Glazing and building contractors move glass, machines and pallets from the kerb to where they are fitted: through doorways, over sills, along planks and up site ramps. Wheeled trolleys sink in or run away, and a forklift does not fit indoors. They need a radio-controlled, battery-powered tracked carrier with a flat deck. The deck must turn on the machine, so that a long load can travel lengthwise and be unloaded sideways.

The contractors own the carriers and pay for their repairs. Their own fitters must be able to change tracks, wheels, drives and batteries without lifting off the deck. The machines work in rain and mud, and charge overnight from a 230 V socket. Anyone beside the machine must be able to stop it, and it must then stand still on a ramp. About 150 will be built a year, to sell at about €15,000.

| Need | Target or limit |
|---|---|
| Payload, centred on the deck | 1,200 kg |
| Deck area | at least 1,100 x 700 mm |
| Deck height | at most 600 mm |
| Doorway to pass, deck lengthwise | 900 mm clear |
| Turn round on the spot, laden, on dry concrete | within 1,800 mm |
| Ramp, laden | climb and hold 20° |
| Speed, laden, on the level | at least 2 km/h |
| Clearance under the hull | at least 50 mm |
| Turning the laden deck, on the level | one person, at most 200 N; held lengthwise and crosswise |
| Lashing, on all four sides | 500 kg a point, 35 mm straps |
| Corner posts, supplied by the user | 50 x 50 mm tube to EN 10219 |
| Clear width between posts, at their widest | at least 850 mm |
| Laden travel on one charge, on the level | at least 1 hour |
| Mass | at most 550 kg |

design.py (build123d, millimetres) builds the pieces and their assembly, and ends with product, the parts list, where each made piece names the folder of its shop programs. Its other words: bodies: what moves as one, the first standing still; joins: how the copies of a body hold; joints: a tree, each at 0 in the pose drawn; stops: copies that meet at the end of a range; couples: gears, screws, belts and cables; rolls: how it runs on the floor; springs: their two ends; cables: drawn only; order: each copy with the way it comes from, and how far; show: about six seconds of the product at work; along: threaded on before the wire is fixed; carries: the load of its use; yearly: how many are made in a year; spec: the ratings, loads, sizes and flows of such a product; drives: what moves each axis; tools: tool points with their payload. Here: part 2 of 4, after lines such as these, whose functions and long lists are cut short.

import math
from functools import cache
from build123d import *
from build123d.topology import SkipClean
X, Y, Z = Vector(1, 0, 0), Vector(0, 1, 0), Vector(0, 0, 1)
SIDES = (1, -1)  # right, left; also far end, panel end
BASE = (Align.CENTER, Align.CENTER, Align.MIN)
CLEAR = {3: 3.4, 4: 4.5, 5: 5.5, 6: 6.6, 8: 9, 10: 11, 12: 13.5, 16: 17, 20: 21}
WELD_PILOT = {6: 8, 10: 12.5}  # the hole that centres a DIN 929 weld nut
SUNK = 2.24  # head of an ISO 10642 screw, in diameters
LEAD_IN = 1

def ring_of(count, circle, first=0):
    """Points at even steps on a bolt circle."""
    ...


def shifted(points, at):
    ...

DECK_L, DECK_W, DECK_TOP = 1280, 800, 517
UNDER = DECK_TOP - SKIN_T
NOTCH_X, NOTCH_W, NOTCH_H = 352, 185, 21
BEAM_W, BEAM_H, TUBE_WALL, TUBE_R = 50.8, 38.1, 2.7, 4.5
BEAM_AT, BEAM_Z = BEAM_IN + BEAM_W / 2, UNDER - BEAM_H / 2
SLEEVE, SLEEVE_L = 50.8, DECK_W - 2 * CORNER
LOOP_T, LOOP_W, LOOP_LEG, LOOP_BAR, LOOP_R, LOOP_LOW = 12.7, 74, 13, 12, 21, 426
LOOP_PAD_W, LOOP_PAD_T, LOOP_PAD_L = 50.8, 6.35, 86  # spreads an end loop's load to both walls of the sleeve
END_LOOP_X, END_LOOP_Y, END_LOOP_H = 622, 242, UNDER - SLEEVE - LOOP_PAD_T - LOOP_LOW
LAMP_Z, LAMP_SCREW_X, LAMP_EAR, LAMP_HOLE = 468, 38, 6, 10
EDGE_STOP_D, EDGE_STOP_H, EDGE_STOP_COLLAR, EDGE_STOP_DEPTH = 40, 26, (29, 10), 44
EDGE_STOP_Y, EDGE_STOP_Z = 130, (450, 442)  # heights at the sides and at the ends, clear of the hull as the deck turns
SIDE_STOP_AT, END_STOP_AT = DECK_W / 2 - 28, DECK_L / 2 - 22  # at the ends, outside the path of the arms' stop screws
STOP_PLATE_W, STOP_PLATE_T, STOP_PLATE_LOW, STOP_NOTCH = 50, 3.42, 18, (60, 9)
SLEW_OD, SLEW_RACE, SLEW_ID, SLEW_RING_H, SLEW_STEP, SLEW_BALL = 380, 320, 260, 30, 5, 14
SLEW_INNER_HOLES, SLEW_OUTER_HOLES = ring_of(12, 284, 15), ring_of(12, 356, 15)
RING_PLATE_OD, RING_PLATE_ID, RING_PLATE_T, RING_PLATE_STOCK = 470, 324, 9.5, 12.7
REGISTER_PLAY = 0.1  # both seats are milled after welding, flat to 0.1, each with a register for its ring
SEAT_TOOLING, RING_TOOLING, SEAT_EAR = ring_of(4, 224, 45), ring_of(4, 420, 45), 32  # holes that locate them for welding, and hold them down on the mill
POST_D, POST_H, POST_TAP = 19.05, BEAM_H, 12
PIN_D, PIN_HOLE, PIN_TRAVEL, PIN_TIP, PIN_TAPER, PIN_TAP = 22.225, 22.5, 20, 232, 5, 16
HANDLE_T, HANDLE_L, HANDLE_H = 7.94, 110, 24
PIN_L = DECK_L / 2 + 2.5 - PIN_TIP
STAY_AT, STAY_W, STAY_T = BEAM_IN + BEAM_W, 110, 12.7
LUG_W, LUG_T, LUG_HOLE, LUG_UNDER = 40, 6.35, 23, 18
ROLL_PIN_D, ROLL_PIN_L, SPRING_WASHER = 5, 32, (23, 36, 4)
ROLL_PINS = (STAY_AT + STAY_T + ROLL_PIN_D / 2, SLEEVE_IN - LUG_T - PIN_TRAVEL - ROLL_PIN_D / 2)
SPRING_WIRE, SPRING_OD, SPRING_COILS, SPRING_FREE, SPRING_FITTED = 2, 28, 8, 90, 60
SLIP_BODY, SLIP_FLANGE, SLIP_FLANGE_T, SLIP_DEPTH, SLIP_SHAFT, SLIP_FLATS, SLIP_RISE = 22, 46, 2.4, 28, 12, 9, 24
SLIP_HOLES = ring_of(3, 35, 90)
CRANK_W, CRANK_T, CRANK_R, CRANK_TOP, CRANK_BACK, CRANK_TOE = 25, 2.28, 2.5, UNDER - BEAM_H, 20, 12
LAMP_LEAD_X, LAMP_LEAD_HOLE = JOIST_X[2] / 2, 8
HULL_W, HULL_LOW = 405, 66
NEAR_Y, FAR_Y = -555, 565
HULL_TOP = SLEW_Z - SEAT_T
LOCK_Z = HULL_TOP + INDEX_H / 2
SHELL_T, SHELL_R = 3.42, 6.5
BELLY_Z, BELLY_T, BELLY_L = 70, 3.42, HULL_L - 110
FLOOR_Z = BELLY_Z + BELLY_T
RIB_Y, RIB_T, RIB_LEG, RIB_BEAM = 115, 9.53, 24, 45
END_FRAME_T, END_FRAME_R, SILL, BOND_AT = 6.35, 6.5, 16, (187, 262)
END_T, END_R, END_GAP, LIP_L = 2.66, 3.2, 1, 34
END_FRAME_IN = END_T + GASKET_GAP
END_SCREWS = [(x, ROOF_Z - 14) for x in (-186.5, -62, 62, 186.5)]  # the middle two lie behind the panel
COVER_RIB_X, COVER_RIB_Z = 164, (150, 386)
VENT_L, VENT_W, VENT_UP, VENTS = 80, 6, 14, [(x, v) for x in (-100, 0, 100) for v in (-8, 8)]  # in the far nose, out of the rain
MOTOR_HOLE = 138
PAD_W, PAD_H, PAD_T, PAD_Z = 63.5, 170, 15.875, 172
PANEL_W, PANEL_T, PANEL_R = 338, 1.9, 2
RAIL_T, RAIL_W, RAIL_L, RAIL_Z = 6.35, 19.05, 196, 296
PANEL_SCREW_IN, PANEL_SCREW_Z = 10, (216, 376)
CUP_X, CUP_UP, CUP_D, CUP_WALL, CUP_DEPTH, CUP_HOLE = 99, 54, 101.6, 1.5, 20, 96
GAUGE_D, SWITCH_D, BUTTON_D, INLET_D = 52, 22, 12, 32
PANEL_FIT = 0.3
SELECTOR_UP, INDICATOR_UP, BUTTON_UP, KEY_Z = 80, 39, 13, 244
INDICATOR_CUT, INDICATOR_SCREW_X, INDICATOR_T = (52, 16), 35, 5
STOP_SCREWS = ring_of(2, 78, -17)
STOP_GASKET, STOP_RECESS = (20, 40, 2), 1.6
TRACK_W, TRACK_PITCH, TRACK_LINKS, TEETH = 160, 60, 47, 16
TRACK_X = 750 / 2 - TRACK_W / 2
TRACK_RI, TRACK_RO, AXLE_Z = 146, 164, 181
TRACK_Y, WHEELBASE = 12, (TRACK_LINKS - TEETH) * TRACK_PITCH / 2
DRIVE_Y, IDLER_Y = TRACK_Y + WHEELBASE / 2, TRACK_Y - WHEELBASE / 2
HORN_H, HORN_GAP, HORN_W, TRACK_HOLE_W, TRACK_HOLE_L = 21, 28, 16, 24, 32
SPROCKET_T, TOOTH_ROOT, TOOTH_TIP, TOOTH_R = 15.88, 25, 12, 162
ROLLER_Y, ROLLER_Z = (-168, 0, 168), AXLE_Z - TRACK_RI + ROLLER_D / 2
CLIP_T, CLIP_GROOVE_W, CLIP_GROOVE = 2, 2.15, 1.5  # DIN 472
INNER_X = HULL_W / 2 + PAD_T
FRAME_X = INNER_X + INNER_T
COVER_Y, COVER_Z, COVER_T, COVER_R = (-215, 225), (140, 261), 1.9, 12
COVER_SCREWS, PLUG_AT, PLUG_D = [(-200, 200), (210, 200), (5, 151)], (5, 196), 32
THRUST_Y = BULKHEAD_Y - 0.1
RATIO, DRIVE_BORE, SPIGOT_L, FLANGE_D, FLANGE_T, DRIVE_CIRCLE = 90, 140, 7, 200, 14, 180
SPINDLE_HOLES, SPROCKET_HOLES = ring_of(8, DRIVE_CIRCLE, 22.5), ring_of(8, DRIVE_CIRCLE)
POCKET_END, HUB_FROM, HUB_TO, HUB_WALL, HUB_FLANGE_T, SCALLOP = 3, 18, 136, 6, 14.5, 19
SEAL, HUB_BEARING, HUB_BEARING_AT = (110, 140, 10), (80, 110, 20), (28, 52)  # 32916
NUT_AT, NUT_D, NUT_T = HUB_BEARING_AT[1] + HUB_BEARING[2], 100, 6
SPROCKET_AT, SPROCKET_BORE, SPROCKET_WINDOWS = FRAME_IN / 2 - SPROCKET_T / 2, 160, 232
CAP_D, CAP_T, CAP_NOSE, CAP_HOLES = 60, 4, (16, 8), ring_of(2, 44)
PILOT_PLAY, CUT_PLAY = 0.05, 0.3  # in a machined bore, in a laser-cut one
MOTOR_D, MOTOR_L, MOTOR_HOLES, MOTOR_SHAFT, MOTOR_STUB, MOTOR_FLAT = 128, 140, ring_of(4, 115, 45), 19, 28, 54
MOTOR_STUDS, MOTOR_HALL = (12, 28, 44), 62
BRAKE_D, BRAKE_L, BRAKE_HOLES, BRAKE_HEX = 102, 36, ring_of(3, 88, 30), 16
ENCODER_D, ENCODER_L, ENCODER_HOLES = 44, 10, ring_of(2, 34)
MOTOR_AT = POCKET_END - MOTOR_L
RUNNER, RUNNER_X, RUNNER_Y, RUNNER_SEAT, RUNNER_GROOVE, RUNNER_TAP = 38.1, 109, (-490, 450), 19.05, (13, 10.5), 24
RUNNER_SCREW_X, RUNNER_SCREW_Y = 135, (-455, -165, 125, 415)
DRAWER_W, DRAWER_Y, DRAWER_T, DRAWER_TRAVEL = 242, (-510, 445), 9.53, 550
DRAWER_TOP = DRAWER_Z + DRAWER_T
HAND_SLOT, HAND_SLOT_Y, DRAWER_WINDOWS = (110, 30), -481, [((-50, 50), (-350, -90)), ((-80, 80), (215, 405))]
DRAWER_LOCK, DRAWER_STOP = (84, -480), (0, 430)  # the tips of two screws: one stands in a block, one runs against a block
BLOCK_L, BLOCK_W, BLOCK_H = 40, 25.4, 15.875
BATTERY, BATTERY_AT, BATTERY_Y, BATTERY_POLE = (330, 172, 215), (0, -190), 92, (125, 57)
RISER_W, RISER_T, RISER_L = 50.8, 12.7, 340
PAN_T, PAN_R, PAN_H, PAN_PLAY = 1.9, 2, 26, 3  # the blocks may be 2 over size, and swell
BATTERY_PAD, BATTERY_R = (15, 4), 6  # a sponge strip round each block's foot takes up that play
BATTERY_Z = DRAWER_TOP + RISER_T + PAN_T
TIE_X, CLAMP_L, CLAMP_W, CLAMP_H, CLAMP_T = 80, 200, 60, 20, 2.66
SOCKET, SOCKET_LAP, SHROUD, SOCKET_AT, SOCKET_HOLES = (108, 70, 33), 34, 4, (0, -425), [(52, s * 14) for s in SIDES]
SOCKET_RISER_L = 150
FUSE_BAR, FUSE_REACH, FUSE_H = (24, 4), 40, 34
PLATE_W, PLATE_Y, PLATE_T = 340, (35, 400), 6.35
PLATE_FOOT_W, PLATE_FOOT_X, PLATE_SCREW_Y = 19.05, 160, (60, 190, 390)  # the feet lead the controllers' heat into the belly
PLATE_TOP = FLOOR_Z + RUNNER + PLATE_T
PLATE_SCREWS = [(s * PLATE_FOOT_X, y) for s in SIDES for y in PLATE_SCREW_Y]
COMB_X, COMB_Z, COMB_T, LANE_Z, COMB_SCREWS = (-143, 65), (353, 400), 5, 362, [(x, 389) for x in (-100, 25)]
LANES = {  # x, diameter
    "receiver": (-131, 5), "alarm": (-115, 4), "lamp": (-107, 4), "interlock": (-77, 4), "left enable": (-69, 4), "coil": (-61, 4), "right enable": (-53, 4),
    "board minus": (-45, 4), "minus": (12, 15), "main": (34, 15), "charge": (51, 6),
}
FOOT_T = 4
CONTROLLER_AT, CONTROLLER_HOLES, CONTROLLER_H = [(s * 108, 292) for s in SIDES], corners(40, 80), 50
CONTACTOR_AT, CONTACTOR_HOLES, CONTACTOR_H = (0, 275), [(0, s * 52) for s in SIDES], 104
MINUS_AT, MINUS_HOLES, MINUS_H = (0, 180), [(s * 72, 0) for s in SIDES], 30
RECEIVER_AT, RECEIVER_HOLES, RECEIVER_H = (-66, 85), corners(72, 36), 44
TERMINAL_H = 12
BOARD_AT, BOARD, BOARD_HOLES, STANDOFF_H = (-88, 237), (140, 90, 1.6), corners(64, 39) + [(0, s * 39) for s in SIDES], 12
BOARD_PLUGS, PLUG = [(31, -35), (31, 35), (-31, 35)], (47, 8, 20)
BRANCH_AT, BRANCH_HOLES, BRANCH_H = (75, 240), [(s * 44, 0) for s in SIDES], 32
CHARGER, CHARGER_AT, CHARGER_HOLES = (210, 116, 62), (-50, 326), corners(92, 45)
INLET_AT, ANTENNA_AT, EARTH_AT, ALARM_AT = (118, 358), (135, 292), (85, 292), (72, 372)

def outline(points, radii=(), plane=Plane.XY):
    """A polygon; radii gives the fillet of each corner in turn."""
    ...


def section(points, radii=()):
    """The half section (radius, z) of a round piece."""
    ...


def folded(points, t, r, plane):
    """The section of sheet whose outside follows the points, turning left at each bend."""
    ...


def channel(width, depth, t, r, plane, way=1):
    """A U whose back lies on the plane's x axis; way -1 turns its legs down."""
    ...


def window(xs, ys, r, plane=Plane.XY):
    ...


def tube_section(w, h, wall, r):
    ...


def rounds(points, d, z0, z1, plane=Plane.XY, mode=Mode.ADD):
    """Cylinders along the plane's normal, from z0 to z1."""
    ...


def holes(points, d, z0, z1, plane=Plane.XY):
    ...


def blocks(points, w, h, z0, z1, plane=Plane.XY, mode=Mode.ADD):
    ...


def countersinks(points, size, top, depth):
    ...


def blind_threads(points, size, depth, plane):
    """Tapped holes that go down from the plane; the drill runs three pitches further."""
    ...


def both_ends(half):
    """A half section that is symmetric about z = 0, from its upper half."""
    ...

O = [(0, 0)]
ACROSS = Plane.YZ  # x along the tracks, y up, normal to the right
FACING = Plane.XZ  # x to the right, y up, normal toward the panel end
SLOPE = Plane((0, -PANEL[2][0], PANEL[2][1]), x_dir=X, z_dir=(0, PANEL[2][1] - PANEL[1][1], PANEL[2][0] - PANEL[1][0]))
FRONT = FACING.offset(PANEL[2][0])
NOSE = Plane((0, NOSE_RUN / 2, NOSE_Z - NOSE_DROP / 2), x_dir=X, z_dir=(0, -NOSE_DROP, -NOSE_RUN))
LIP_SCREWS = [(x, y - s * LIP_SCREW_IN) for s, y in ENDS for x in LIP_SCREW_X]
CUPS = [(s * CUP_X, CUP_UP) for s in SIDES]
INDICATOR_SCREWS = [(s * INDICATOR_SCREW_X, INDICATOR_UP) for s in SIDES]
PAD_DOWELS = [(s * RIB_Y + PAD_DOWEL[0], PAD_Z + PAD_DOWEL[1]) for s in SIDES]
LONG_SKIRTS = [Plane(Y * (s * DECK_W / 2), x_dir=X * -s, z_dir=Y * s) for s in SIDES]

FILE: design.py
def make_end_loop():
    half, eye, top = LOOP_W / 2, LOOP_W / 2 - LOOP_LEG, END_LOOP_H
    points = [(-half, 0), (half, 0), (half, top), (eye, top), (eye, LOOP_BAR), (-eye, LOOP_BAR), (-eye, top), (-half, top)]
    with BuildPart() as part:
        extrude(outline(points, [LOOP_R, LOOP_R, 0, 0, LOOP_R - LOOP_LEG, LOOP_R - LOOP_LEG]), LOOP_T)
    return part.part


def make_loop_pad():
    with BuildPart() as part:
        Box(LOOP_PAD_W, LOOP_PAD_L, LOOP_PAD_T, align=BASE)
    return part.part


def stop_plate(top):
    """Hangs a stop button under the deck's edge; its outside is z = 0, and top is the height over the button's middle."""
    half = STOP_PLATE_W / 2
    with BuildPart() as part:
        extrude(outline([(-half, -STOP_PLATE_LOW), (half, -STOP_PLATE_LOW), (half, top), (-half, top)], [8, 8]), -STOP_PLATE_T)
        holes(O, SWITCH_D + PANEL_FIT, 0, -STOP_PLATE_T)
    return part.part


def make_side_stop_plate():
    return stop_plate(UNDER - EDGE_STOP_Z[0])


def make_end_stop_plate():
    return stop_plate(UNDER - SLEEVE - EDGE_STOP_Z[1])


def make_ring_plate():
    """z = 0 is the face that the slewing ring bears on, in a recess of the underside."""
    bore, recess, rim, low = RING_PLATE_ID / 2, (SLEW_OD + REGISTER_PLAY) / 2, RING_PLATE_OD / 2, RING_PLATE_T - RING_PLATE_STOCK
    with BuildPart() as part:
        revolve(section([(bore, 0), (recess, 0), (recess, low + LEAD_IN), (recess + LEAD_IN, low), (rim, low), (rim, RING_PLATE_T), (bore, RING_PLATE_T)]), Axis.Z)
        holes(SLEW_OUTER_HOLES, CLEAR[12], 0, RING_PLATE_T)
        holes(RING_TOOLING, CLEAR[8], low, RING_PLATE_T)
    return part.part


def make_disc_post():
    with BuildPart() as part:
        Cylinder(POST_D / 2, POST_H, align=BASE)
        blind_threads(O, 4, POST_TAP, Plane.XY.offset(POST_H))
    return part.part


CRANK_LOW = HULL_TOP + SLIP_RISE - 7


def make_slip_ring_crank():
    line = [(-CRANK_TOE, CRANK_LOW), (CRANK_BACK, CRANK_LOW), (CRANK_BACK, CRANK_TOP), (-CRANK_TOE, CRANK_TOP)]
    with BuildPart() as part:
        extrude(folded(line, CRANK_T, CRANK_R, ACROSS), CRANK_W / 2, both=True)
        blocks(O, SLIP_FLATS + 1.5, SLIP_SHAFT + 4, CRANK_LOW, CRANK_LOW + CRANK_T, mode=Mode.SUBTRACT)
    return part.part


def lock_pin_profile():
    """Its taper finds the hole and comes free under load, but is too slim to be pushed out."""
    r, run = PIN_D / 2, STAY_AT - PIN_TIP
    tip = r - (run - 2) * math.tan(math.radians(PIN_TAPER))
    return [(0, 0), (tip - 1.5, 0), (tip, 2), (r, run), (r, PIN_L), (0, PIN_L)]


def make_lock_pin():
    with BuildPart() as part:
        revolve(section(lock_pin_profile()), Axis.Z)
        holes([(0, x - PIN_TIP) for x in ROLL_PINS], ROLL_PIN_D, -PIN_D, PIN_D, Plane.YZ)
        blind_threads(O, 8, PIN_TAP, Plane.XY.offset(PIN_L))
    return part.part


def make_lock_lug():
    top = UNDER - LOCK_Z
    with BuildPart() as part:
        extrude(outline([(-LUG_W / 2, -LUG_UNDER), (LUG_W / 2, -LUG_UNDER), (LUG_W / 2, top), (-LUG_W / 2, top)], [14, 14]), LUG_T)
        Hole(LUG_HOLE / 2)
    return part.part


def make_lock_stay():
    """Hangs on the cross beam, and takes the pin's side force right beside the index ring."""
    beam, top = BEAM_Z - BEAM_H / 2 - LOCK_Z, UNDER - LOCK_Z - 8
    points = [(28, -LUG_UNDER), (STAY_W / 2, beam), (STAY_W / 2, top)]
    with BuildPart() as part:
        extrude(outline(points + [(-x, y) for x, y in points[::-1]], [12, 0, 0, 0, 0, 12]), STAY_T)
        Hole(PIN_HOLE / 2)
    return part.part


def make_lock_handle():
    """A T-bar below the skirt, with two fingers' room on each side of the pin."""
    with BuildPart() as part:
        with BuildSketch():
            SlotOverall(HANDLE_L, HANDLE_H)
        extrude(amount=HANDLE_T)
        countersinks(O, 8, HANDLE_T, HANDLE_T)
    return part.part


def make_lock_spring():
    with BuildPart() as part:
        Cylinder(SPRING_OD / 2, SPRING_FITTED, align=BASE)
        Hole(SPRING_OD / 2 - SPRING_WIRE)
    return part.part


# ---------------------------------------------------------------- battery drawer and equipment plate

TIES = [(s * TIE_X, 0) for s in SIDES]
DRAWER_TAPS = {6: shifted(TIES, BATTERY_AT) + shifted(SOCKET_HOLES, SOCKET_AT), 10: [DRAWER_LOCK, DRAWER_STOP]}
DRAWER_BLOCKS = [DRAWER_LOCK, (DRAWER_STOP[0], DRAWER_STOP[1] - DRAWER_TRAVEL - (BLOCK_W + 10) / 2)]
DEVICE_SCREWS = [hole for at in CONTROLLER_AT for hole in shifted(CONTROLLER_HOLES, at)]
DEVICE_SCREWS += shifted(CONTACTOR_HOLES, CONTACTOR_AT) + shifted(MINUS_HOLES, MINUS_AT) + shifted(RECEIVER_HOLES, RECEIVER_AT)
PLATE_TAPS = {6: PLATE_SCREWS, 5: DEVICE_SCREWS}
RUNNER_MID = sum(RUNNER_Y) / 2
RUNNER_TAPS = [(RUNNER_SCREW_X - RUNNER_X, y - RUNNER_MID) for y in RUNNER_SCREW_Y]


def runner_section():
    deep, high = RUNNER_GROOVE
    return [(0, 0), (RUNNER, 0), (RUNNER, RUNNER), (0, RUNNER), (0, RUNNER_SEAT + high), (deep, RUNNER_SEAT + high), (deep, RUNNER_SEAT), (0, RUNNER_SEAT)]


def make_drawer_runner():
    """The drawer slides in its groove, whose lip holds the tail down when the batteries hang out."""
    with BuildPart() as part:
        extrude(outline(runner_section(), plane=FACING), RUNNER_Y[1] - RUNNER_MID, both=True)
        blind_threads(RUNNER_TAPS, 6, RUNNER_TAP, Plane((0, 0, 0), x_dir=X, z_dir=-Z))
    return part.part


def make_battery_drawer():
    with BuildPart() as part:
        extrude(window((-DRAWER_W / 2, DRAWER_W / 2), DRAWER_Y, 8), DRAWER_T)
        for xs, ys in DRAWER_WINDOWS:
            extrude(window(xs, ys, 20), DRAWER_T, mode=Mode.SUBTRACT)
        with BuildSketch(), Locations((0, HAND_SLOT_Y)):
            SlotOverall(*HAND_SLOT)
        extrude(amount=DRAWER_T, mode=Mode.SUBTRACT)
        for size, points in DRAWER_TAPS.items():
            holes(points, size, 0, DRAWER_T)
    return part.part


def make_drawer_block():
    with BuildPart() as part:
        Box(BLOCK_L, BLOCK_W, BLOCK_H, align=BASE)
        Hole(CLEAR[10] / 2)
    return part.part


def make_pan_riser():
    """Lifts the pan over the runners."""
    with BuildPart() as part:
        Box(RISER_W, RISER_L, RISER_T, align=BASE)
        Hole(CLEAR[6] / 2)
    return part.part


def make_socket_riser():
    """Lifts the battery connector, so that its plug draws out over the runner."""
    with BuildPart() as part:
        Box(SOCKET_RISER_L, RISER_W, RISER_T, align=BASE)
        holes(SOCKET_HOLES, CLEAR[6], 0, RISER_T)
    return part.part


def make_equipment_plate():
    with BuildPart() as part:
        extrude(window((-PLATE_W / 2, PLATE_W / 2), PLATE_Y, 8), PLATE_T)
        for size, points in PLATE_TAPS.items():
            holes(points, size, 0, PLATE_T)
    return part.part


def make_plate_foot():
    with BuildPart() as part:
        blocks([(0, sum(PLATE_Y) / 2)], PLATE_FOOT_W, PLATE_Y[1] - PLATE_Y[0], 0, RUNNER)
        holes([(0, y) for y in PLATE_SCREW_Y], CLEAR[6], 0, RUNNER)
    return part.part


def make_battery_pan():
    wide, long = BATTERY[0] + 2 * (PAN_PLAY + PAN_T), 2 * BATTERY_Y + BATTERY[1] + 2 * (PAN_PLAY + PAN_T)
    notch = 2 * (PAN_T + PAN_R)
    with BuildPart() as part:
        extrude(channel(wide, PAN_H, PAN_T, PAN_R, FACING), long / 2 - notch, both=True)
        extrude(channel(long, PAN_H, PAN_T, PAN_R, ACROSS), wide / 2 - notch, both=True)
        holes(TIES, CLEAR[6], 0, PAN_T)
    return part.part


def make_battery_clamp():
    with BuildPart() as part:
        extrude(channel(CLAMP_W, CLAMP_H, CLAMP_T, END_R, ACROSS), CLAMP_L / 2, both=True)
        holes(TIES, CLEAR[6], 0, CLAMP_T)
    return part.part


def make_cable_comb():
    """Hangs on a hull rib; each cable that crosses the batteries snaps up into a keyhole."""
    with BuildPart() as part:
        extrude(window(COMB_X, COMB_Z, 5), COMB_T)
        for x, d in LANES.values():
            holes([(x, LANE_Z)], d + 0.5, 0, COMB_T)
            blocks([(x, (LANE_Z + COMB_Z[0]) / 2)], 0.8 * d, LANE_Z - COMB_Z[0], 0, COMB_T, mode=Mode.SUBTRACT)
        holes(COMB_SCREWS, CLEAR[4], 0, COMB_T)
    return part.part


def make_interlock_board():
    with BuildPart() as part:
        Box(*BOARD, align=BASE)
        holes(BOARD_HOLES, 3.2, 0, BOARD[2])
    return part.part


# ---------------------------------------------------------------- bought: fasteners, bearings and seals

CAP_HEADS = {3: (5.5, 2.5), 4: (7, 3), 5: (8.5, 4), 6: (10, 5), 8: (13, 6), 10: (16, 8), 12: (18, 10)}  # head, key
BUTTON_HEADS = {3: (5.7, 2), 5: (9.5, 3), 6: (10.5, 4), 8: (14, 5), 10: (17.5, 6)}
SUNK_KEYS = {4: 2.5, 6: 4, 8: 5, 12: 8}
FLATS = {3: 5.5, 4: 7, 5: 8, 6: 10, 16: 24, 20: 30}
NUT_HEIGHTS = {"ISO4032": {3: 2.4, 4: 3.2, 5: 4.7, 6: 5.2, 16: 14.8, 20: 18}, "ISO4035": {20: 10}}
WASHERS = {12: (13, 24, 2.5), 16: (17, 30, 3), 20: (21, 37, 3)}
CLAMP_ROD_L, BOLT_HEADS = 250, {6: 4, 20: 12.5}

SCREWS = {
    "Pad screw": ("ISO4762", 12, 25), "Spindle screw": ("ISO4762", 10, 35), "Cap screw": ("ISO4762", 5, 10), "Comb screw": ("ISO4762", 4, 12),
    "Sprocket screw": ("ISO4762", 10, 30), "Motor screw": ("ISO4762", 6, 150), "Brake screw": ("ISO4762", 5, 45), "Encoder screw": ("ISO4762", 3, 16),
    "Idler screw": ("ISO10642", 12, 25), "Guide screw": ("ISO10642", 6, 50), "Cover screw": ("ISO4762", 6, 8), "Tension bolt": ("ISO4017", 20, 110),
    "End screw": ("ISO7380", 8, 16), "Lip screw": ("ISO4017", 6, 12), "Plate screw": ("ISO7380", 6, 50), "Runner screw": ("ISO7380", 6, 25),
    "Drawer screw": ("ISO7380", 10, 25), "Socket screw": ("ISO4762", 6, 55), "Pole screw": ("ISO4762", 8, 16), "Branch screw": ("ISO4762", 5, 16),
    "Panel screw": ("ISO4762", 5, 8), "Stop screw": ("ISO7380", 5, 10), "Indicator screw": ("ISO7380", 3, 12), "Inner ring screw": ("ISO4762", 12, 45),
    "Outer ring screw": ("ISO4762", 12, 30), "Disc screw": ("ISO10642", 4, 12), "Arm screw": ("ISO4762", 8, 20), "Arm stop screw": ("ISO4762", 6, 6),
    "Lamp screw": ("ISO4762", 4, 16), "Slip ring screw": ("ISO7380", 3, 6), "Device screw": ("ISO4762", 5, 10), "Board screw": ("ISO4762", 3, 6),
    "Charger screw": ("ISO7380", 5, 10), "Earth screw": ("ISO7380", 5, 12), "Bond screw": ("ISO7380", 5, 6), "Handle screw": ("ISO10642", 8, 20),
}
NUTS = {
    "Roller nut": ("ISO10511", 16), "Thrust nut": ("ISO4032", 20), "Jam nut": ("ISO4035", 20), "Guide nut": ("ISO10511", 6), "Clamp nut": ("ISO10511", 6),
    "Earth nut": ("ISO10511", 5), "Lamp nut": ("ISO10511", 4), "Branch nut": ("ISO10511", 5), "Indicator nut": ("ISO10511", 3),
}
WELD_NUTS = {"Lip nut": (6, 11, 5), "Spindle nut": (10, 17, 8)}  # thread, flats, height
RING_NUTS = {"Gauge nut": (GAUGE_D, 1.5, 58), "Switch nut": (SWITCH_D, 1, 27), "Button nut": (BUTTON_D, 1, 14), "Inlet nut": (INLET_D, 1.5, 41), "Edge stop nut": (SWITCH_D, 1, 27)}  # thread, pitch, flats
RING_NUT_T = 4


def hexagon(flats, z0, z1, mode=Mode.ADD):
    extrude(outline(ring_of(6, flats / math.cos(math.pi / 6)), plane=Plane.XY.offset(z0)), z1 - z0, mode=mode)


def make_screw(standard, d, length):
    shank = [(0, -length), (d / 2 - 0.4, -length), (d / 2, 0.4 - length)]
    with BuildPart() as part:
        if standard == "ISO4762":
            head, key = CAP_HEADS[d]
            revolve(section(shank + [(d / 2, 0), (head / 2, 0), (head / 2, 0.9 * d), (0.44 * head, d), (0, d)]), Axis.Z)
            hexagon(key, d / 2, d, Mode.SUBTRACT)
        elif standard == "ISO7380":
            head, key = BUTTON_HEADS[d]
            revolve(section(shank + [(d / 2, 0), (head / 2, 0), (head / 2, 0.1 * d), (0.4 * head, 0.36 * d), (0.25 * head, 0.55 * d), (0, 0.55 * d)]), Axis.Z)
            hexagon(key, 0.15 * d, d, Mode.SUBTRACT)
        elif standard == "ISO10642":
            revolve(section(shank + [(d / 2, (1 - SUNK) * d / 2), (SUNK * d / 2, 0), (0, 0)]), Axis.Z)
            hexagon(SUNK_KEYS[d], -0.4 * d, 0, Mode.SUBTRACT)
        else:
            revolve(section(shank + [(d / 2, 0), (0, 0)]), Axis.Z)
            hexagon(FLATS[d], 0, BOLT_HEADS[d])
    return part.part


def make_nut(standard, d):
    height = NUT_HEIGHTS.get(standard, NUT_HEIGHTS["ISO4032"])[d]
    with BuildPart() as part:
        hexagon(FLATS[d], 0, height)
        if standard == "ISO10511":
            rounds(O, 0.9 * FLATS[d], height, height + max(0.3 * d, 1.6 + 0.2 * (d > 3)))
        Hole(d / 2)
    return part.part


def make_ring_nut(d, pitch, flats):
    with BuildPart() as part:
        hexagon(flats, 0, RING_NUT_T)
        Hole(d / 2)
    return part.part


def make_weld_nut(d, flats, height):
    with BuildPart() as part:
        hexagon(flats, 0, height)
        rounds(O, WELD_PILOT[d] - 0.05, -d / 8, 0)
        Hole(d / 2)
    return part.part


def make_washer(bore, outside, t):
    with BuildPart() as part:
        Cylinder(outside / 2, t, align=BASE)
        Hole(bore / 2)
    return part.part


def make_pin(d, length, start=0):
    with BuildPart() as part:
        rounds(O, d, start, start + length)
        chamfer(part.edges().filter_by(GeomType.CIRCLE), min(d, length) / 10)
    return part.part


def race(size):
    return size[0] + 0.32 * (size[1] - size[0])


def make_bearing_inner(size):
    return make_washer(size[0], race(size), size[2])


def make_bearing_outer(size):
    return make_washer(race(size) + 0.6, size[1], size[2])


def make_circlip(bore):
    with BuildPart() as part:
        with BuildSketch():
            Circle(bore / 2 + CLIP_GROOVE)
            with Locations((0.8, 0)):
                Circle(bore / 2 - 2.5, mode=Mode.SUBTRACT)
            with Locations((bore / 2, 0)):
                Rectangle(12, bore / 4, mode=Mode.SUBTRACT)
        extrude(amount=CLIP_T)
    return part.part


def make_hub_cone():
    """Inner ring and rollers of a 32916; its back face is z = 0."""
    bore, _, width = HUB_BEARING
    with BuildPart() as part:
        revolve(section([(bore / 2, 0), (47, 0), (47, 2), (52.4, 4), (48.9, 18), (44, 18), (44, width), (bore / 2, width)]), Axis.Z)
    return part.part


def make_hub_cup():
    _, outside, width = HUB_BEARING
    with BuildPart() as part:
        revolve(section([(52.5, 4), (outside / 2, 4), (outside / 2, width), (48.5, width)]), Axis.Z)
    return part.part


def make_hub_seal():
    shaft, bore, width = SEAL[0] / 2, SEAL[1] / 2, SEAL[2]
    with BuildPart() as part:
        revolve(section([(shaft, 0), (bore, 0), (bore, width), (bore - 2, width), (bore - 2, 2), (shaft + 3, 2), (shaft + 3, 8), (shaft, 8), (shaft, 6), (shaft + 1, 3.5), (shaft, 1)]), Axis.Z)
    return part.part


def make_drive_grommet():
    """Sits in the hull's wall, whose outside is z = 0, and is squeezed 20 per cent round the motor."""
    rim = MOTOR_HOLE / 2
    bore, lip = rim - (rim - MOTOR_D / 2) / 0.8, rim + 3.5
    half = [(bore, 0.5), (bore + 2, SHELL_T / 2 + 3), (lip, SHELL_T / 2 + 3), (lip, SHELL_T / 2), (rim, SHELL_T / 2)]
    with BuildPart() as part:
        revolve(section([(r, z - SHELL_T / 2) for r, z in both_ends(half)]), Axis.Z)
    return part.part


def make_vent_mesh():
    with BuildPart() as part:
        extrude(window((-152, 152), (-22, 22), 5), 0.5)
    return part.part


def make_lead_grommet():
    r, wall = LAMP_LEAD_HOLE / 2, -TUBE_WALL
    with BuildPart() as part:
        revolve(section([(2.2, 2), (r + 1.5, 2), (r + 1.5, 0), (r, 0), (r, wall), (r + 0.7, wall), (r - 0.5, wall - 2), (2.2, wall - 2)]), Axis.Z)
    return part.part


def make_cover_plug():
    r = PLUG_D / 2
    with BuildPart() as part:
        revolve(section([(0, 8), (r + 3, 8), (r + 5, 5), (r + 5, 0), (r, 0), (r, -COVER_T), (r + 0.7, -COVER_T), (r - 1, -6), (r - 2.5, -6), (r - 2.5, 5), (0, 5)]), Axis.Z)
    return part.part


# ---------------------------------------------------------------- bought: track and drive units


def along_track(links):
    """The plane at so many links from under the sprocket: origin on the line of the axles, normal outward."""
    straight, wrap = (TRACK_LINKS - TEETH) / 2, TEETH / 2
    half, run = divmod(links, straight + wrap)
    turn, slide = min(run, wrap) * 360 / TEETH, max(run - wrap, 0) * TRACK_PITCH
    return Rot(180 * half, 0, 0) * Pos(0, WHEELBASE / 2 - slide, 0) * Rot(180 + turn, 0, 0)


def make_track():
    edge, horn = TRACK_W / 2, HORN_GAP / 2
    foot = [(13, -21), (40, -21), (52, -11), (edge - 6.5, -11), (edge - 6.5, 22), (48, 22), (36, 12), (13, 12)]
    crest = [(16, -15), (38, -15), (50, -5), (edge - 18, -5), (edge - 18, 16), (50, 16), (38, 6), (16, 6)]
    lug = Solid.make_loft([outline(points, plane=Plane.XY.offset(z)).outer_wire() for points, z in ((foot, TRACK_RO - 4), (crest, AXLE_Z))], True)
    steps = ((0, 14, TRACK_RI + 2), (3, 8, TRACK_RI - HORN_H))
    guide = Solid.make_loft([window((horn + k, horn + HORN_W - k), (-v, v), 0, Plane.XY.offset(z)).outer_wire() for k, v, z in steps], True)
    with BuildPart() as part:
        with BuildSketch(ACROSS):
            SlotCenterToCenter(WHEELBASE, 2 * TRACK_RO)
            SlotCenterToCenter(WHEELBASE, 2 * TRACK_RI, mode=Mode.SUBTRACT)
        extrude(amount=edge, both=True)
        chamfer([e for face in part.faces().filter_by(Axis.X) for e in face.outer_wire().edges()], 6)
        links, half = range(TRACK_LINKS), Rot(0, 0, 180)
        add([along_track(k) * lug for k in links] + [along_track(k + 0.5) * half * lug for k in links], clean=False)
        add([along_track(k + 0.5) * turn * guide for k in links for turn in (Location(), half)], clean=False)
        with Locations(*[along_track(k) * Pos(0, 0, TRACK_RI - 3) for k in links]):
            Box(TRACK_HOLE_W, TRACK_HOLE_L, TRACK_RO - TRACK_RI + 4, align=BASE, mode=Mode.SUBTRACT)
    return part.part


GEAR_ROOM, SUN_D, INPUT_D, SUN_SHAFT, MOTOR_PILOT, MOTOR_TAP = 140, 40, 32, 20, 80, 12
GEARS_FROM, GEARS_TO = NUT_AT + NUT_T, HUB_TO - HUB_WALL


def keyed_stub(z0, z1, mode=Mode.ADD):
    rounds(O, MOTOR_SHAFT, z0, z1, mode=mode)
    blocks([(0, MOTOR_SHAFT / 2)], 6, 5, z0, z1, mode=mode)


def make_reducer_housing():
    """Flange, spindle, bearing nut and the last stage's carrier with its planets; the two fast stages are left undrawn."""
    spigot, flange, pocket, land, seat = (DRIVE_BORE - PILOT_PLAY) / 2, FLANGE_D / 2, (MOTOR_D + PILOT_PLAY) / 2, SEAL[0] / 2, HUB_BEARING[0] / 2
    first, carrier = HUB_BEARING_AT[0], GEARS_FROM + 6
    points = [(pocket + 1, -SPIGOT_L), (spigot - 1, -SPIGOT_L), (spigot, 1 - SPIGOT_L), (spigot, 0), (flange - 1, 0), (flange, 1), (flange, FLANGE_T - 1), (flange - 1, FLANGE_T)]
    points += [(spigot - 2, FLANGE_T), (spigot - 2, HUB_FROM - 1), (land, HUB_FROM - 1), (land, first - 1), (47, first - 1), (47, first), (seat, first), (seat, NUT_AT)]
    points += [(47, NUT_AT), (NUT_D / 2, NUT_AT + 1), (NUT_D / 2, GEARS_FROM), (62, GEARS_FROM), (62, carrier), (SUN_D / 2, carrier), (SUN_D / 2, HUB_FROM - 1)]
    points += [(INPUT_D / 2 + 0.05, HUB_FROM - 1), (INPUT_D / 2 + 0.05, POCKET_END), (pocket, POCKET_END), (pocket, 1 - SPIGOT_L)]
    with BuildPart() as part:
        revolve(section(points), Axis.Z)
        rounds(ring_of(4, (GEAR_ROOM + SUN_D) / 2), (GEAR_ROOM - SUN_D) / 2 - 1, carrier, carrier + 22)
        holes(O, MOTOR_PILOT + PILOT_PLAY, POCKET_END, POCKET_END + 3)
        holes(SPINDLE_HOLES, CLEAR[10], 0, FLANGE_T)
        holes(MOTOR_HOLES, 6, POCKET_END, POCKET_END + MOTOR_TAP)
    return part.part


def make_reducer_output():
    """The hub, with the ring gear inside; scallops in its flange let the frame's screws through."""
    barrel, flange, seat, room = (SPROCKET_BORE - PILOT_PLAY) / 2, FLANGE_D / 2, HUB_BEARING[1] / 2, GEAR_ROOM / 2
    back, pilot, shoulder = SPROCKET_AT - HUB_FLANGE_T, SPROCKET_AT + SPROCKET_T, HUB_BEARING_AT[0] + HUB_BEARING[2]
    points = [(barrel - 1, HUB_FROM), (barrel, HUB_FROM + 1), (barrel, back), (flange, back), (flange, SPROCKET_AT), (barrel, SPROCKET_AT), (barrel, pilot), (barrel - 1, pilot + 2)]
    points += [(barrel - 1, HUB_TO - 3), (barrel - 4, HUB_TO), (SUN_SHAFT / 2 + 0.25, HUB_TO), (SUN_SHAFT / 2 + 0.25, GEARS_TO), (room, GEARS_TO), (room, NUT_AT - 3), (seat, NUT_AT - 3)]
    points += [(seat, HUB_BEARING_AT[1]), (seat - 5, HUB_BEARING_AT[1]), (seat - 5, shoulder), (seat, shoulder), (seat, HUB_FROM + SEAL[2] + 1)]
    points += [(SEAL[1] / 2 - 2, HUB_FROM + SEAL[2] + 1), (SEAL[1] / 2 - 2, HUB_FROM + SEAL[2]), (SEAL[1] / 2, HUB_FROM + SEAL[2]), (SEAL[1] / 2, HUB_FROM)]
    with BuildPart() as part:
        revolve(section(points), Axis.Z)
        with BuildSketch(Plane.XY.offset(back)):
            with Locations(*[Rot(0, 0, math.degrees(math.atan2(y, x))) * Pos(DRIVE_CIRCLE / 2 + SCALLOP / 2) for x, y in SPINDLE_HOLES]):
                SlotCenterToCenter(SCALLOP, SCALLOP)
        extrude(amount=HUB_FLANGE_T, mode=Mode.SUBTRACT)
        holes(SPROCKET_HOLES, 10, back, SPROCKET_AT)
        holes(CAP_HOLES, 5, GEARS_TO, HUB_TO)
    return part.part


def make_reducer_input():
    """Coupling, shaft and first sun."""
    with BuildPart() as part:
        rounds(O, INPUT_D, POCKET_END + 4, POCKET_END + MOTOR_STUB + 10)
        rounds(O, INPUT_D + 6, HUB_FROM - 0.9, HUB_FROM + 3)
        rounds(O, SUN_SHAFT, POCKET_END + MOTOR_STUB + 10, HUB_TO - 0.2)
        rounds(O, SUN_D, GEARS_TO - 10, GEARS_TO - 0.2)
        keyed_stub(POCKET_END, POCKET_END + MOTOR_STUB + 1, Mode.SUBTRACT)
    return part.part


def make_drive_cap():
    """Screwed on nose inward, it pushes the first sun out of mesh, and the track rolls free of the brake."""
    with BuildPart() as part:
        revolve(section([(0, 0), (CAP_D / 2, 0), (CAP_D / 2, CAP_T), (CAP_NOSE[0] / 2, CAP_T), (CAP_NOSE[0] / 2, CAP_T + CAP_NOSE[1]), (0, CAP_T + CAP_NOSE[1])], [0, 0, 1, 0, 3]), Axis.Z)
        holes(CAP_HOLES, CLEAR[5], 0, CAP_T)
    return part.part


STATOR_D, ROTOR_D, MOTOR_WALL, MOTOR_BEARING, STUD_TOP = 96, 55, 14, (20, 42, 12), 62
MOTOR_BEARING_AT = (2, MOTOR_L - MOTOR_WALL)
UPWARD = Plane((0, 0, 0), x_dir=Z, z_dir=Y)  # on a drive: x along the axle, normal up


def make_motor_housing():
    """Its tail face is z = 0, and y is up; the terminals lie sunk, so that it passes the frame's bore."""
    with BuildPart() as part:
        rounds(O, MOTOR_D, 0, MOTOR_L)
        rounds(O, MOTOR_PILOT, MOTOR_L, MOTOR_L + 2.5)
        holes(O, STATOR_D, MOTOR_WALL, MOTOR_L - MOTOR_WALL)
        for z in MOTOR_BEARING_AT:
            holes(O, MOTOR_BEARING[1], z, z + MOTOR_BEARING[2])
        holes(O, 36, 0, MOTOR_L + 2.5)
        blocks([(0, MOTOR_FLAT + 10)], MOTOR_D, 20, 0, MOTOR_HALL + 10, mode=Mode.SUBTRACT)
        rounds([(z, 0) for z in (*MOTOR_STUDS, MOTOR_HALL)], 10, MOTOR_FLAT, STUD_TOP, UPWARD)
        holes(MOTOR_HOLES, CLEAR[6], 0, MOTOR_L)
        holes(BRAKE_HOLES, 5, 0, 11)
    return part.part


def make_motor_stator():
    bore, rim, ends = ROTOR_D / 2 + 0.6, STATOR_D / 2, MOTOR_L / 2 - MOTOR_WALL - 2
    with BuildPart() as part:
        revolve(section(both_ends([(bore, ends - 10), (bore + 3, ends - 10), (bore + 3, ends), (rim - 4, ends), (rim - 4, ends - 10), (rim, ends - 10)])), Axis.Z)
    return part.part


def make_motor_rotor():
    with BuildPart() as part:
        rounds(O, MOTOR_BEARING[0], 0, MOTOR_L + 2)
        rounds(O, 25, MOTOR_WALL, MOTOR_L - MOTOR_WALL)
        rounds(O, ROTOR_D, MOTOR_WALL + 12, MOTOR_L - MOTOR_WALL - 12)
        keyed_stub(MOTOR_L + 2, MOTOR_L + MOTOR_STUB)
        hexagon(BRAKE_HEX, -18, 0)
        rounds(O, 8, -BRAKE_L - 2, -18)
    return part.part


BRAKE_SOCKET = 22


def make_brake_body():
    """Its mounting face is z = 0."""
    with BuildPart() as part:
        rounds(O, BRAKE_D, 0, BRAKE_L)
        rounds([(BRAKE_SOCKET, 0)], 10, BRAKE_D / 2 - 2, BRAKE_D / 2 + 6, UPWARD)
        holes(O, 76, 4, 12.2)
        holes(O, 24, 0, BRAKE_L)
        holes(BRAKE_HOLES, CLEAR[5], 0, BRAKE_L)
        holes(ENCODER_HOLES, 3, BRAKE_L - 8, BRAKE_L)
    return part.part


def make_brake_disc():
    with BuildPart() as part:
        rounds(O, 72, 4.1, 12.1)
        hexagon(BRAKE_HEX + 0.06, 0, BRAKE_L, Mode.SUBTRACT)
    return part.part


def make_encoder():
    with BuildPart() as part:
        rounds(O, ENCODER_D, 0, ENCODER_L)
        blocks([(0, ENCODER_D / 2)], 14, 12, 0, ENCODER_L)
        holes(O, 12, 0, 3)
        holes(ENCODER_HOLES, CLEAR[3], 0, ENCODER_L)
    return part.part


# ---------------------------------------------------------------- bought: slewing ring, slip ring and lamp

BALL_Z = (SLEW_RING_H + SLEW_STEP) / 2

def make_slewing_ring_inner():
    """With the row of balls as one ring."""
    with BuildPart() as part:
        rounds(O, SLEW_RACE - 2, 0, SLEW_RING_H)
        with Locations((0, 0, BALL_Z)):
            Torus(SLEW_RACE / 2, SLEW_BALL / 2)
        holes(O, SLEW_ID, 0, SLEW_RING_H)
        holes(SLEW_INNER_HOLES, CLEAR[12], 0, SLEW_RING_H)
    return part.part


def make_slewing_ring_outer():
    top = SLEW_STEP + SLEW_RING_H
    with BuildPart() as part:
        rounds(O, SLEW_OD, SLEW_STEP, top)
        holes(O, SLEW_RACE + 2, SLEW_STEP, top)
        with Locations((0, 0, BALL_Z)):
            Torus(SLEW_RACE / 2, SLEW_BALL / 2 + 0.05, mode=Mode.SUBTRACT)
        holes(SLEW_OUTER_HOLES, 12, SLEW_STEP, top)
    return part.part


def make_slip_ring_body():
    with BuildPart() as part:
        rounds(O, SLIP_BODY, -SLIP_DEPTH, 0)
        rounds(O, SLIP_FLANGE, 0, SLIP_FLANGE_T)
        holes(O, SLIP_SHAFT + 0.1, -4, SLIP_FLANGE_T)
        holes(O, SLIP_SHAFT + 4.1, 4 - SLIP_DEPTH, -4)
        holes(SLIP_HOLES, CLEAR[3], 0, SLIP_FLANGE_T)
    return part.part


def make_slip_ring_rotor():
    with BuildPart() as part:
        rounds(O, SLIP_SHAFT + 4, 4.1 - SLIP_DEPTH, -4.1)
        rounds(O, SLIP_SHAFT, -4.1, SLIP_RISE)
        blocks([(s * SLIP_FLATS, 0) for s in SIDES], SLIP_FLATS, SLIP_SHAFT, SLIP_RISE - 9, SLIP_RISE, mode=Mode.SUBTRACT)
    return part.part


LENS_D, LENS_AT = 34, 12


def make_lamp_housing():
    ears = [(s * LAMP_SCREW_X, 0) for s in SIDES]
    with BuildPart() as part:
        extrude(outline([(60, 0), (0, 32), (-60, 0), (0, -32)], [10.5, 42, 10.5, 42]), LAMP_EAR)
        revolve(section([(0, LAMP_EAR), (25, LAMP_EAR), (21, LENS_AT + 4), (0, LENS_AT + 4)]), Axis.Z)
        with BuildPart() as hood:
            revolve(section([(0, LENS_AT + 4), (21, LENS_AT + 4), (15, LENS_AT + 10), (0, LENS_AT + 11)]), Axis.Z)
            split(bisect_by=Plane.XZ.offset(-3), keep=Keep.BOTTOM)
        holes(O, LENS_D, LENS_AT, LENS_AT + 4)
        holes(ears, CLEAR[4], 0, LAMP_EAR)
    return part.part


# ---------------------------------------------------------------- bought: panel fittings, z = 0 on the face that they sit on

GAUGE_DEPTH, SWITCH_DEPTH, BUTTON_DEPTH, INDICATOR_DEPTH, INLET_DEPTH, ALARM_DEPTH = 42, 44, 24, 16, 42, 30
STOP_BODY, STOP_STEM, STOP_POLES, STOP_CONTACT = (76, 64, 72), 14, [(s * 20, 6) for s in SIDES], (0, -22)


def fitting(thread, depth, bezel, height, recess=0, sunk=0):
    """A threaded barrel behind a round bezel."""
    with BuildPart() as part:
        revolve(section([(0, -depth), (thread / 2, -depth), (thread / 2, 0), (bezel / 2, 0), (bezel / 2, height), (0, height)], [0, 0, 0, 0, height / 3]), Axis.Z)
        if recess:
            holes(O, recess, height - sunk, height)
    return part.part


def make_gauge():
    return fitting(GAUGE_D, GAUGE_DEPTH, 58, 8, 42, 3)


def make_selector():
    return fitting(SWITCH_D, SWITCH_DEPTH, 33, 4, 25, 2)


def make_selector_knob():
    with BuildPart() as part:
        rounds(O, 25, 0, 6)
        extrude(window((-3.5, 3.5), (-11, 11), 3), 14)
    return part.part


def make_reset_button():
    return fitting(BUTTON_D, BUTTON_DEPTH, 20, 3, 11, 2)


def make_key_switch():
    return fitting(SWITCH_D, SWITCH_DEPTH, 36, 5, 26, 3)


def make_key_cylinder():
    with BuildPart() as part:
        rounds(O, 26, 0, 6)
        chamfer(part.edges().sort_by(Axis.Z)[-1], 1.5)
        blocks(O, 10, 2, 2, 6, mode=Mode.SUBTRACT)
    return part.part


def make_indicator():
    with BuildPart() as part:
        with BuildSketch():
            SlotOverall(88, 30)
        extrude(amount=INDICATOR_T)
        blocks(O, INDICATOR_CUT[0] - 1, INDICATOR_CUT[1] - 1, -INDICATOR_DEPTH, 0)
        extrude(window((-26, 26), (-9, 9), 7, Plane.XY.offset(2)), INDICATOR_T, mode=Mode.SUBTRACT)
        holes([(s * INDICATOR_SCREW_X, 0) for s in SIDES], CLEAR[3], 0, INDICATOR_T)
    return part.part


def make_indicator_lens():
    with BuildPart() as part:
        extrude(window((-26, 26), (-9, 9), 7), INDICATOR_T)
        blocks([(x, 0) for x in (-13, 0, 13)], 2, 18, INDICATOR_T - 1, INDICATOR_T, mode=Mode.SUBTRACT)
    return part.part


def make_stop_switch():
    """z = 0 behind the floor of its recess."""
    w, h, depth = STOP_BODY
    with BuildPart() as part:
        blocks(O, w, h, -depth, 0)
        rounds(STOP_SCREWS, 18, -12, 0)
        holes(O, STOP_GASKET[1] + 3, -STOP_RECESS, 0)
        rounds(O, STOP_GASKET[0], -STOP_RECESS, STOP_STEM)
        rounds(O, 8, STOP_STEM, STOP_STEM + 10)
        rounds([*STOP_POLES, STOP_CONTACT], 13, -depth - TERMINAL_H, -depth)
        holes(STOP_SCREWS, 5, -12, 0)
    return part.part


def make_stop_knob():
    with BuildPart() as part:
        revolve(section([(0, 0), (17, 0), (24, 4), (24, 14), (0, 18)], [0, 0, 2, 4]), Axis.Z)
        holes(O, 8, 0, 12)
    return part.part


def make_edge_stop():
    """A mushroom on a collar, with its threaded barrel behind."""
    barrel, head, (collar, rise) = SWITCH_D / 2, EDGE_STOP_D / 2, EDGE_STOP_COLLAR
    points = [(0, -EDGE_STOP_DEPTH), (barrel, -EDGE_STOP_DEPTH), (barrel, 0), (collar / 2, 0), (collar / 2, rise), (head, rise), (head, EDGE_STOP_H), (0, EDGE_STOP_H)]
    with BuildPart() as part:
        revolve(section(points, [0, 0, 0, 0, 0, 0, 5]), Axis.Z)
    return part.part


def make_mains_inlet():
    return fitting(INLET_D, INLET_DEPTH, 50, 14)


def make_motion_alarm():
    return fitting(SWITCH_D, ALARM_DEPTH, 30, 10, 6, 3)


def make_antenna():
    return fitting(BUTTON_D, BUTTON_DEPTH, 46, 16)


# ---------------------------------------------------------------- bought: electrics, z = 0 on what they stand on

PHASES, SIGNALS, B_PLUS, B_MINUS = [(x, 52) for x in (-30, 0, 30)], [(x, 8) for x in (-44, -22, 0, 22, 44)], (0, -26), (0, -54)
CONTACTOR_IN, CONTACTOR_OUT, CONTACTOR_COIL = (0, -22), (0, 22), (-26, 0)
MINUS_POLES, RECEIVER_SOCKETS = [(x, 0) for x in (0, 40, -40)], [(x, 0) for x in (-55, 12, 27, 42)]  # feed, right, left; board, two CAN, antenna
BRANCH_POLES = [(x, 0) for x in (24, -24, 0)]  # feed, charger, control
CHARGER_SOCKETS = [(x, 36) for x in (-62, -30, 0, 85)]  # minus, plus, interlock, mains
LUG = (34, 15)  # a terminal that takes two cable lugs
BATTERY_POLES, POLE_TAP = [(s * BATTERY_POLE[0], BATTERY_POLE[1]) for s in SIDES], 15


def device(foot, body, screws, lugs=(), sockets=()):
    """A case on a foot plate, with its terminals and sockets on top."""
    with BuildPart() as part:
        extrude(window((-foot[0] / 2, foot[0] / 2), (-foot[1] / 2, foot[1] / 2), 5), FOOT_T)
        extrude(window((-body[0] / 2, body[0] / 2), (-body[1] / 2, body[1] / 2), 5), body[2])
        if lugs:
            blocks(lugs, *LUG, body[2], body[2] + TERMINAL_H)
        if sockets:
            rounds(sockets, 12, body[2], body[2] + TERMINAL_H)
        holes(screws, CLEAR[5], 0, FOOT_T)
    return part.part


def make_motor_controller():
    return device((116, 176), (116, 140, CONTROLLER_H), CONTROLLER_HOLES, [B_PLUS, B_MINUS], PHASES + SIGNALS)


def make_contactor():
    return device((76, 120), (76, 84, CONTACTOR_H), CONTACTOR_HOLES, [CONTACTOR_IN, CONTACTOR_OUT], [CONTACTOR_COIL])


def make_minus_post():
    return device((160, 44), (124, 44, MINUS_H), MINUS_HOLES, MINUS_POLES)


def make_main_fuse():
    """A bar that is screwed on the battery's pole, with the fuse on a stud at its other end."""
    w, t = FUSE_BAR
    with BuildPart() as part:
        extrude(window((-w / 2, w / 2), (-FUSE_REACH - w / 2, w / 2), 4), t)
        blocks([(0, -FUSE_REACH)], w - 2, w - 2, t, FUSE_H - TERMINAL_H)
        rounds([(0, -FUSE_REACH)], w - 4, FUSE_H - TERMINAL_H, FUSE_H)
        holes(O, CLEAR[8], 0, t)
    return part.part


def plug_nose(mode=Mode.ADD):
    _, width, height = SOCKET
    blocks(O, SOCKET_LAP, width - 2 * SHROUD, SHROUD, height - SHROUD, mode=mode)
    rounds([(0, s * (width / 2 - SHROUD - 2.4)) for s in SIDES], 6, SHROUD, height - SHROUD, mode=mode)


def make_battery_socket():
    """One half of the battery connector; the middle of the mated pair is x = 0."""
    length, width, height = SOCKET
    with BuildPart() as part:
        extrude(window((-SOCKET_LAP / 2, length - SOCKET_LAP / 2), (-width / 2, width / 2), 3), height)
        plug_nose(Mode.SUBTRACT)
        holes(SOCKET_HOLES, CLEAR[6], 0, height)
    return part.part


def make_battery_plug():
    """The other half, with a bow to pull it by; its nose stands in the socket's shroud."""
    length, width, height = SOCKET
    with BuildPart() as part:
        extrude(window((SOCKET_LAP / 2 - length, -SOCKET_LAP / 2), (-width / 2, width / 2), 3), height)
        plug_nose()
        blocks([(-length / 2, 0)], 12, width, height, height + 30)
        blocks([(-length / 2, 0)], 12, width - 12, height, height + 22, mode=Mode.SUBTRACT)
    return part.part


def make_branch_fuses():
    return device((102, 44), (72, 44, BRANCH_H), BRANCH_HOLES, sockets=BRANCH_POLES)


def make_receiver():
    return device((158, 90), (130, 90, RECEIVER_H), RECEIVER_HOLES, sockets=RECEIVER_SOCKETS)


def make_battery():
    w, d, h = BATTERY
    with BuildPart() as part:
        extrude(window((-w / 2, w / 2), (-d / 2, d / 2), BATTERY_R), h)
        chamfer(part.edges().group_by(Axis.Z)[0], 2)
        blocks(BATTERY_POLES, *LUG, h, h + TERMINAL_H)
        holes(BATTERY_POLES, 8, h + TERMINAL_H - POLE_TAP, h + TERMINAL_H)
    return part.part


def make_battery_pad():
    width, t = BATTERY_PAD
    with BuildPart() as part:
        extrude(tube_section(BATTERY[0] + 2 * t, BATTERY[1] + 2 * t, t, BATTERY_R + t), width)
    return part.part


def make_charger():
    w, h, depth = CHARGER
    with BuildPart() as part:
        extrude(window((-w / 2, w / 2), (-h / 2, h / 2), 6), -depth)
        blocks([(x, -12) for x in range(-80, 81, 16)], 8, 64, -depth, 10 - depth, mode=Mode.SUBTRACT)
        rounds(CHARGER_SOCKETS, 14, -depth - 8, -depth)
        holes(CHARGER_HOLES, 5, -10, 0)
    return part.part


def make_standoff():
    with BuildPart() as part:
        hexagon(5.5, 0, STANDOFF_H)
        rounds(O, 3, -6, 0)
        holes(O, 3, STANDOFF_H - 7, STANDOFF_H)
    return part.part


def make_board_plug():
    """Header and its keyed plug."""
    w, d, h = PLUG
    with BuildPart() as part:
        blocks(O, w, d, 0, h)
        blocks([(0, d / 2)], w, 2, h / 2 - 1, h / 2, mode=Mode.SUBTRACT)
    return part.part


# ---------------------------------------------------------------- where every copy lies; the right side comes first


def up(x, y, z, turn=0):
    return Location((x, y, z), turn)


def down(x, y, z):
    return Location((x, y, z), (180, 0, 0))


def outward(s, x, y, z):
    """z points away from the middle on side s, and y up."""
    return Plane((s * x, y, z), x_dir=Y * s, z_dir=X * s).location


def inward(s, x, y, z):
    return outward(-s, -x, y, z)


def flat(s, x, t, y=0, z=0):
    """A plate that lies along the track from x to x + t, on side s."""
    return outward(1, s * x - t * (s < 0), y, z)


def facing(s, x, y, z):
    """z points along the tracks, toward the far end for s = 1, and y up."""
    return Plane((x, y, z), x_dir=X * -s, z_dir=Y * s).location


def spread(places, points, z=0, flip=False):
    return [place * Pos(x, y, z) * Rot(0, 180 * flip, 0) for place in places for x, y in points]


def shift(places, z, flip=False):
    return spread(places, O, z, flip)


def pairs(places, z):
    """One on each side of every place, both facing outward."""
    return [place * Rot(0, 180 * flip, 0) * Pos(0, 0, z) for place in places for flip in (0, 1)]


HOME, DECK, PLATE = [Location()], [up(0, 0, DECK_TOP)], [up(0, 0, PLATE_TOP)]
NEAR_END, FAR_END = up(0, NEAR_Y, 0), up(0, FAR_Y, 0, 180)
SLOPE_FACE, FRONT_FACE = [NEAR_END * SLOPE.location], [NEAR_END * FRONT.location]
FAR_FACE, NEAR_FACE = [FAR_END * FACING.location], [NEAR_END * FACING.location]
FLOOR_DEPTH = PANEL_T + CUP_DEPTH
STOP_FLOOR, GAUGE_FLOOR = (spread(SLOPE_FACE, [cup], -FLOOR_DEPTH) for cup in CUPS)
SELECTOR, BUTTON, INDICATOR = (spread(SLOPE_FACE, [(0, v)]) for v in (SELECTOR_UP, BUTTON_UP, INDICATOR_UP))
KEY = spread(FRONT_FACE, [(0, KEY_Z)])
INLET, ANTENNA, EARTH, ALARM, CHARGER_BACK = (spread(FAR_FACE, [at]) for at in (INLET_AT, ANTENNA_AT, EARTH_AT, ALARM_AT, CHARGER_AT))
LAMP = [DECK[0] * LONG_SKIRTS[1].location * Pos(0, LAMP_Z - DECK_TOP)]
DRIVES = [outward(s, FRAME_X, DRIVE_Y, AXLE_Z) for s in SIDES]
MOTORS = shift(DRIVES, MOTOR_AT)
BRAKES = shift(MOTORS, 0, True)
IDLERS = [outward(s, TRACK_X, IDLER_Y, AXLE_Z) for s in SIDES]
ROLLERS = [outward(s, TRACK_X, y, ROLLER_Z) for s in SIDES for y in ROLLER_Y]
TENSIONERS = [facing(-1, s * TRACK_X, THRUST_Y, AXLE_Z) for s in SIDES]
LOCK = [outward(-1, 0, 0, LOCK_Z)]
EDGE_STOPS = [facing(s, NOTCH_X, s * SIDE_STOP_AT, EDGE_STOP_Z[0]) for s in SIDES] + [outward(s, END_STOP_AT, EDGE_STOP_Y, EDGE_STOP_Z[1]) for s in SIDES]
BOARD_TOP = STANDOFF_H + BOARD[2]
CLAMP_Z, RIBS = BATTERY_Z + BATTERY[2], [facing(-1, 0, s * RIB_Y + RIB_T / 2, 0) for s in SIDES]
PACK, SOCKET_FOOT = [up(*BATTERY_AT, 0)], [up(*SOCKET_AT, DRAWER_TOP + RISER_T)]
BATTERIES = [PACK[0] * up(0, s * BATTERY_Y, BATTERY_Z, 90 - 90 * s) for s in SIDES]
PLUS_POLE = spread(BATTERIES[1:], BATTERY_POLES[1:], BATTERY[2] + TERMINAL_H)
ALONG_Y = Plane((0, 0, 0), x_dir=Z, z_dir=Y).location
HUB_BEARINGS = [place for drive in DRIVES for place in shift([drive], HUB_BEARING_AT[0]) + shift([drive], NUT_AT, True)]
CHEEK_X = PANEL_W / 2 - PANEL_T

PLACES = {
    "Hull shell": HOME,
    "Belly": [up(0, 0, BELLY_Z)],
    "Hull rib": RIBS,
    "End frame": [FAR_END, NEAR_END],
    "End gasket": [FAR_END, NEAR_END],
    "Gasket stop": spread(FAR_FACE + NEAR_FACE, END_SCREWS, -END_T, True),
    "Bond screw": spread(FAR_FACE, [BOND_AT], -END_FRAME_IN - END_FRAME_T, True),
    "Frame pad": [outward(s, HULL_W / 2, e * RIB_Y, PAD_Z) for s in SIDES for e in SIDES],
    "Dowel": [outward(s, INNER_X - 12, y, z) for s in SIDES for y, z in PAD_DOWELS],
    "Ring seat": [up(0, 0, HULL_TOP)],
    "Vent collar": [up(0, 0, HULL_TOP)],
    "Index ring": [up(0, 0, HULL_TOP)],
    "End plate": [NEAR_END],
    "Far cover": [FAR_END],
    "Cover rib": [flat(s, COVER_RIB_X - RAIL_T / 2, RAIL_T, FAR_Y - END_T - RAIL_W / 2, sum(COVER_RIB_Z) / 2) for s in SIDES],
    "Vent mesh": spread([FAR_END * NOSE.location], [(0, VENT_UP)], -END_T, True),
    "End screw": spread(FAR_FACE + NEAR_FACE, END_SCREWS),
    "Lip screw": [down(x, y, BELLY_Z - END_T) for x, y in LIP_SCREWS],
    "Lip nut": spread(HOME, LIP_SCREWS, FLOOR_Z),
    "Panel": [NEAR_END],
    "Panel cheek": [flat(s, CHEEK_X, PANEL_T, NEAR_Y) for s in SIDES],
    "Panel gasket": NEAR_FACE,
    "Panel rail": [flat(s, CHEEK_X - RAIL_T, RAIL_T, NEAR_Y - RAIL_W / 2, RAIL_Z) for s in SIDES],
    "Panel screw": [outward(s, PANEL_W / 2, NEAR_Y - PANEL_SCREW_IN, z) for s in SIDES for z in PANEL_SCREW_Z],
    "Recess ring": STOP_FLOOR + GAUGE_FLOOR,
    "Gauge floor": shift(GAUGE_FLOOR, -PANEL_T),
    "Stop floor": shift(STOP_FLOOR, -PANEL_T),
    "Gauge": GAUGE_FLOOR,
    "Gauge glass": shift(GAUGE_FLOOR, 5),
    "Gauge nut": shift(GAUGE_FLOOR, -PANEL_T, True),
    "Stop switch": shift(STOP_FLOOR, -PANEL_T),
    "Stop gasket": shift(STOP_FLOOR, -PANEL_T - STOP_RECESS),
    "Stop knob": shift(STOP_FLOOR, STOP_STEM - PANEL_T),
    "Stop screw": spread(STOP_FLOOR, STOP_SCREWS),
    "Selector": SELECTOR,
    "Selector knob": shift(SELECTOR, 2),
    "Key switch": KEY,
    "Key cylinder": shift(KEY, 2),
    "Switch nut": shift(SELECTOR + KEY, -PANEL_T, True) + shift(ALARM, -END_T, True),
    "Reset button": BUTTON,
    "Reset cap": shift(BUTTON, 1),
    "Button nut": shift(BUTTON, -PANEL_T, True) + shift(ANTENNA, -END_T, True),
    "Indicator": INDICATOR,
    "Indicator lens": shift(INDICATOR, 2),
    "Indicator screw": spread(SLOPE_FACE, INDICATOR_SCREWS, INDICATOR_T),
    "Indicator nut": spread(SLOPE_FACE, INDICATOR_SCREWS, -PANEL_T, True),
    "Mains inlet": INLET,
    "Inlet nut": shift(INLET, -END_T, True),
    "Antenna": ANTENNA,
    "Motion alarm": ALARM,
    "Earth screw": EARTH,
    "Earth nut": shift(EARTH, -END_T, True),
    "Charger": shift(CHARGER_BACK, -END_T),
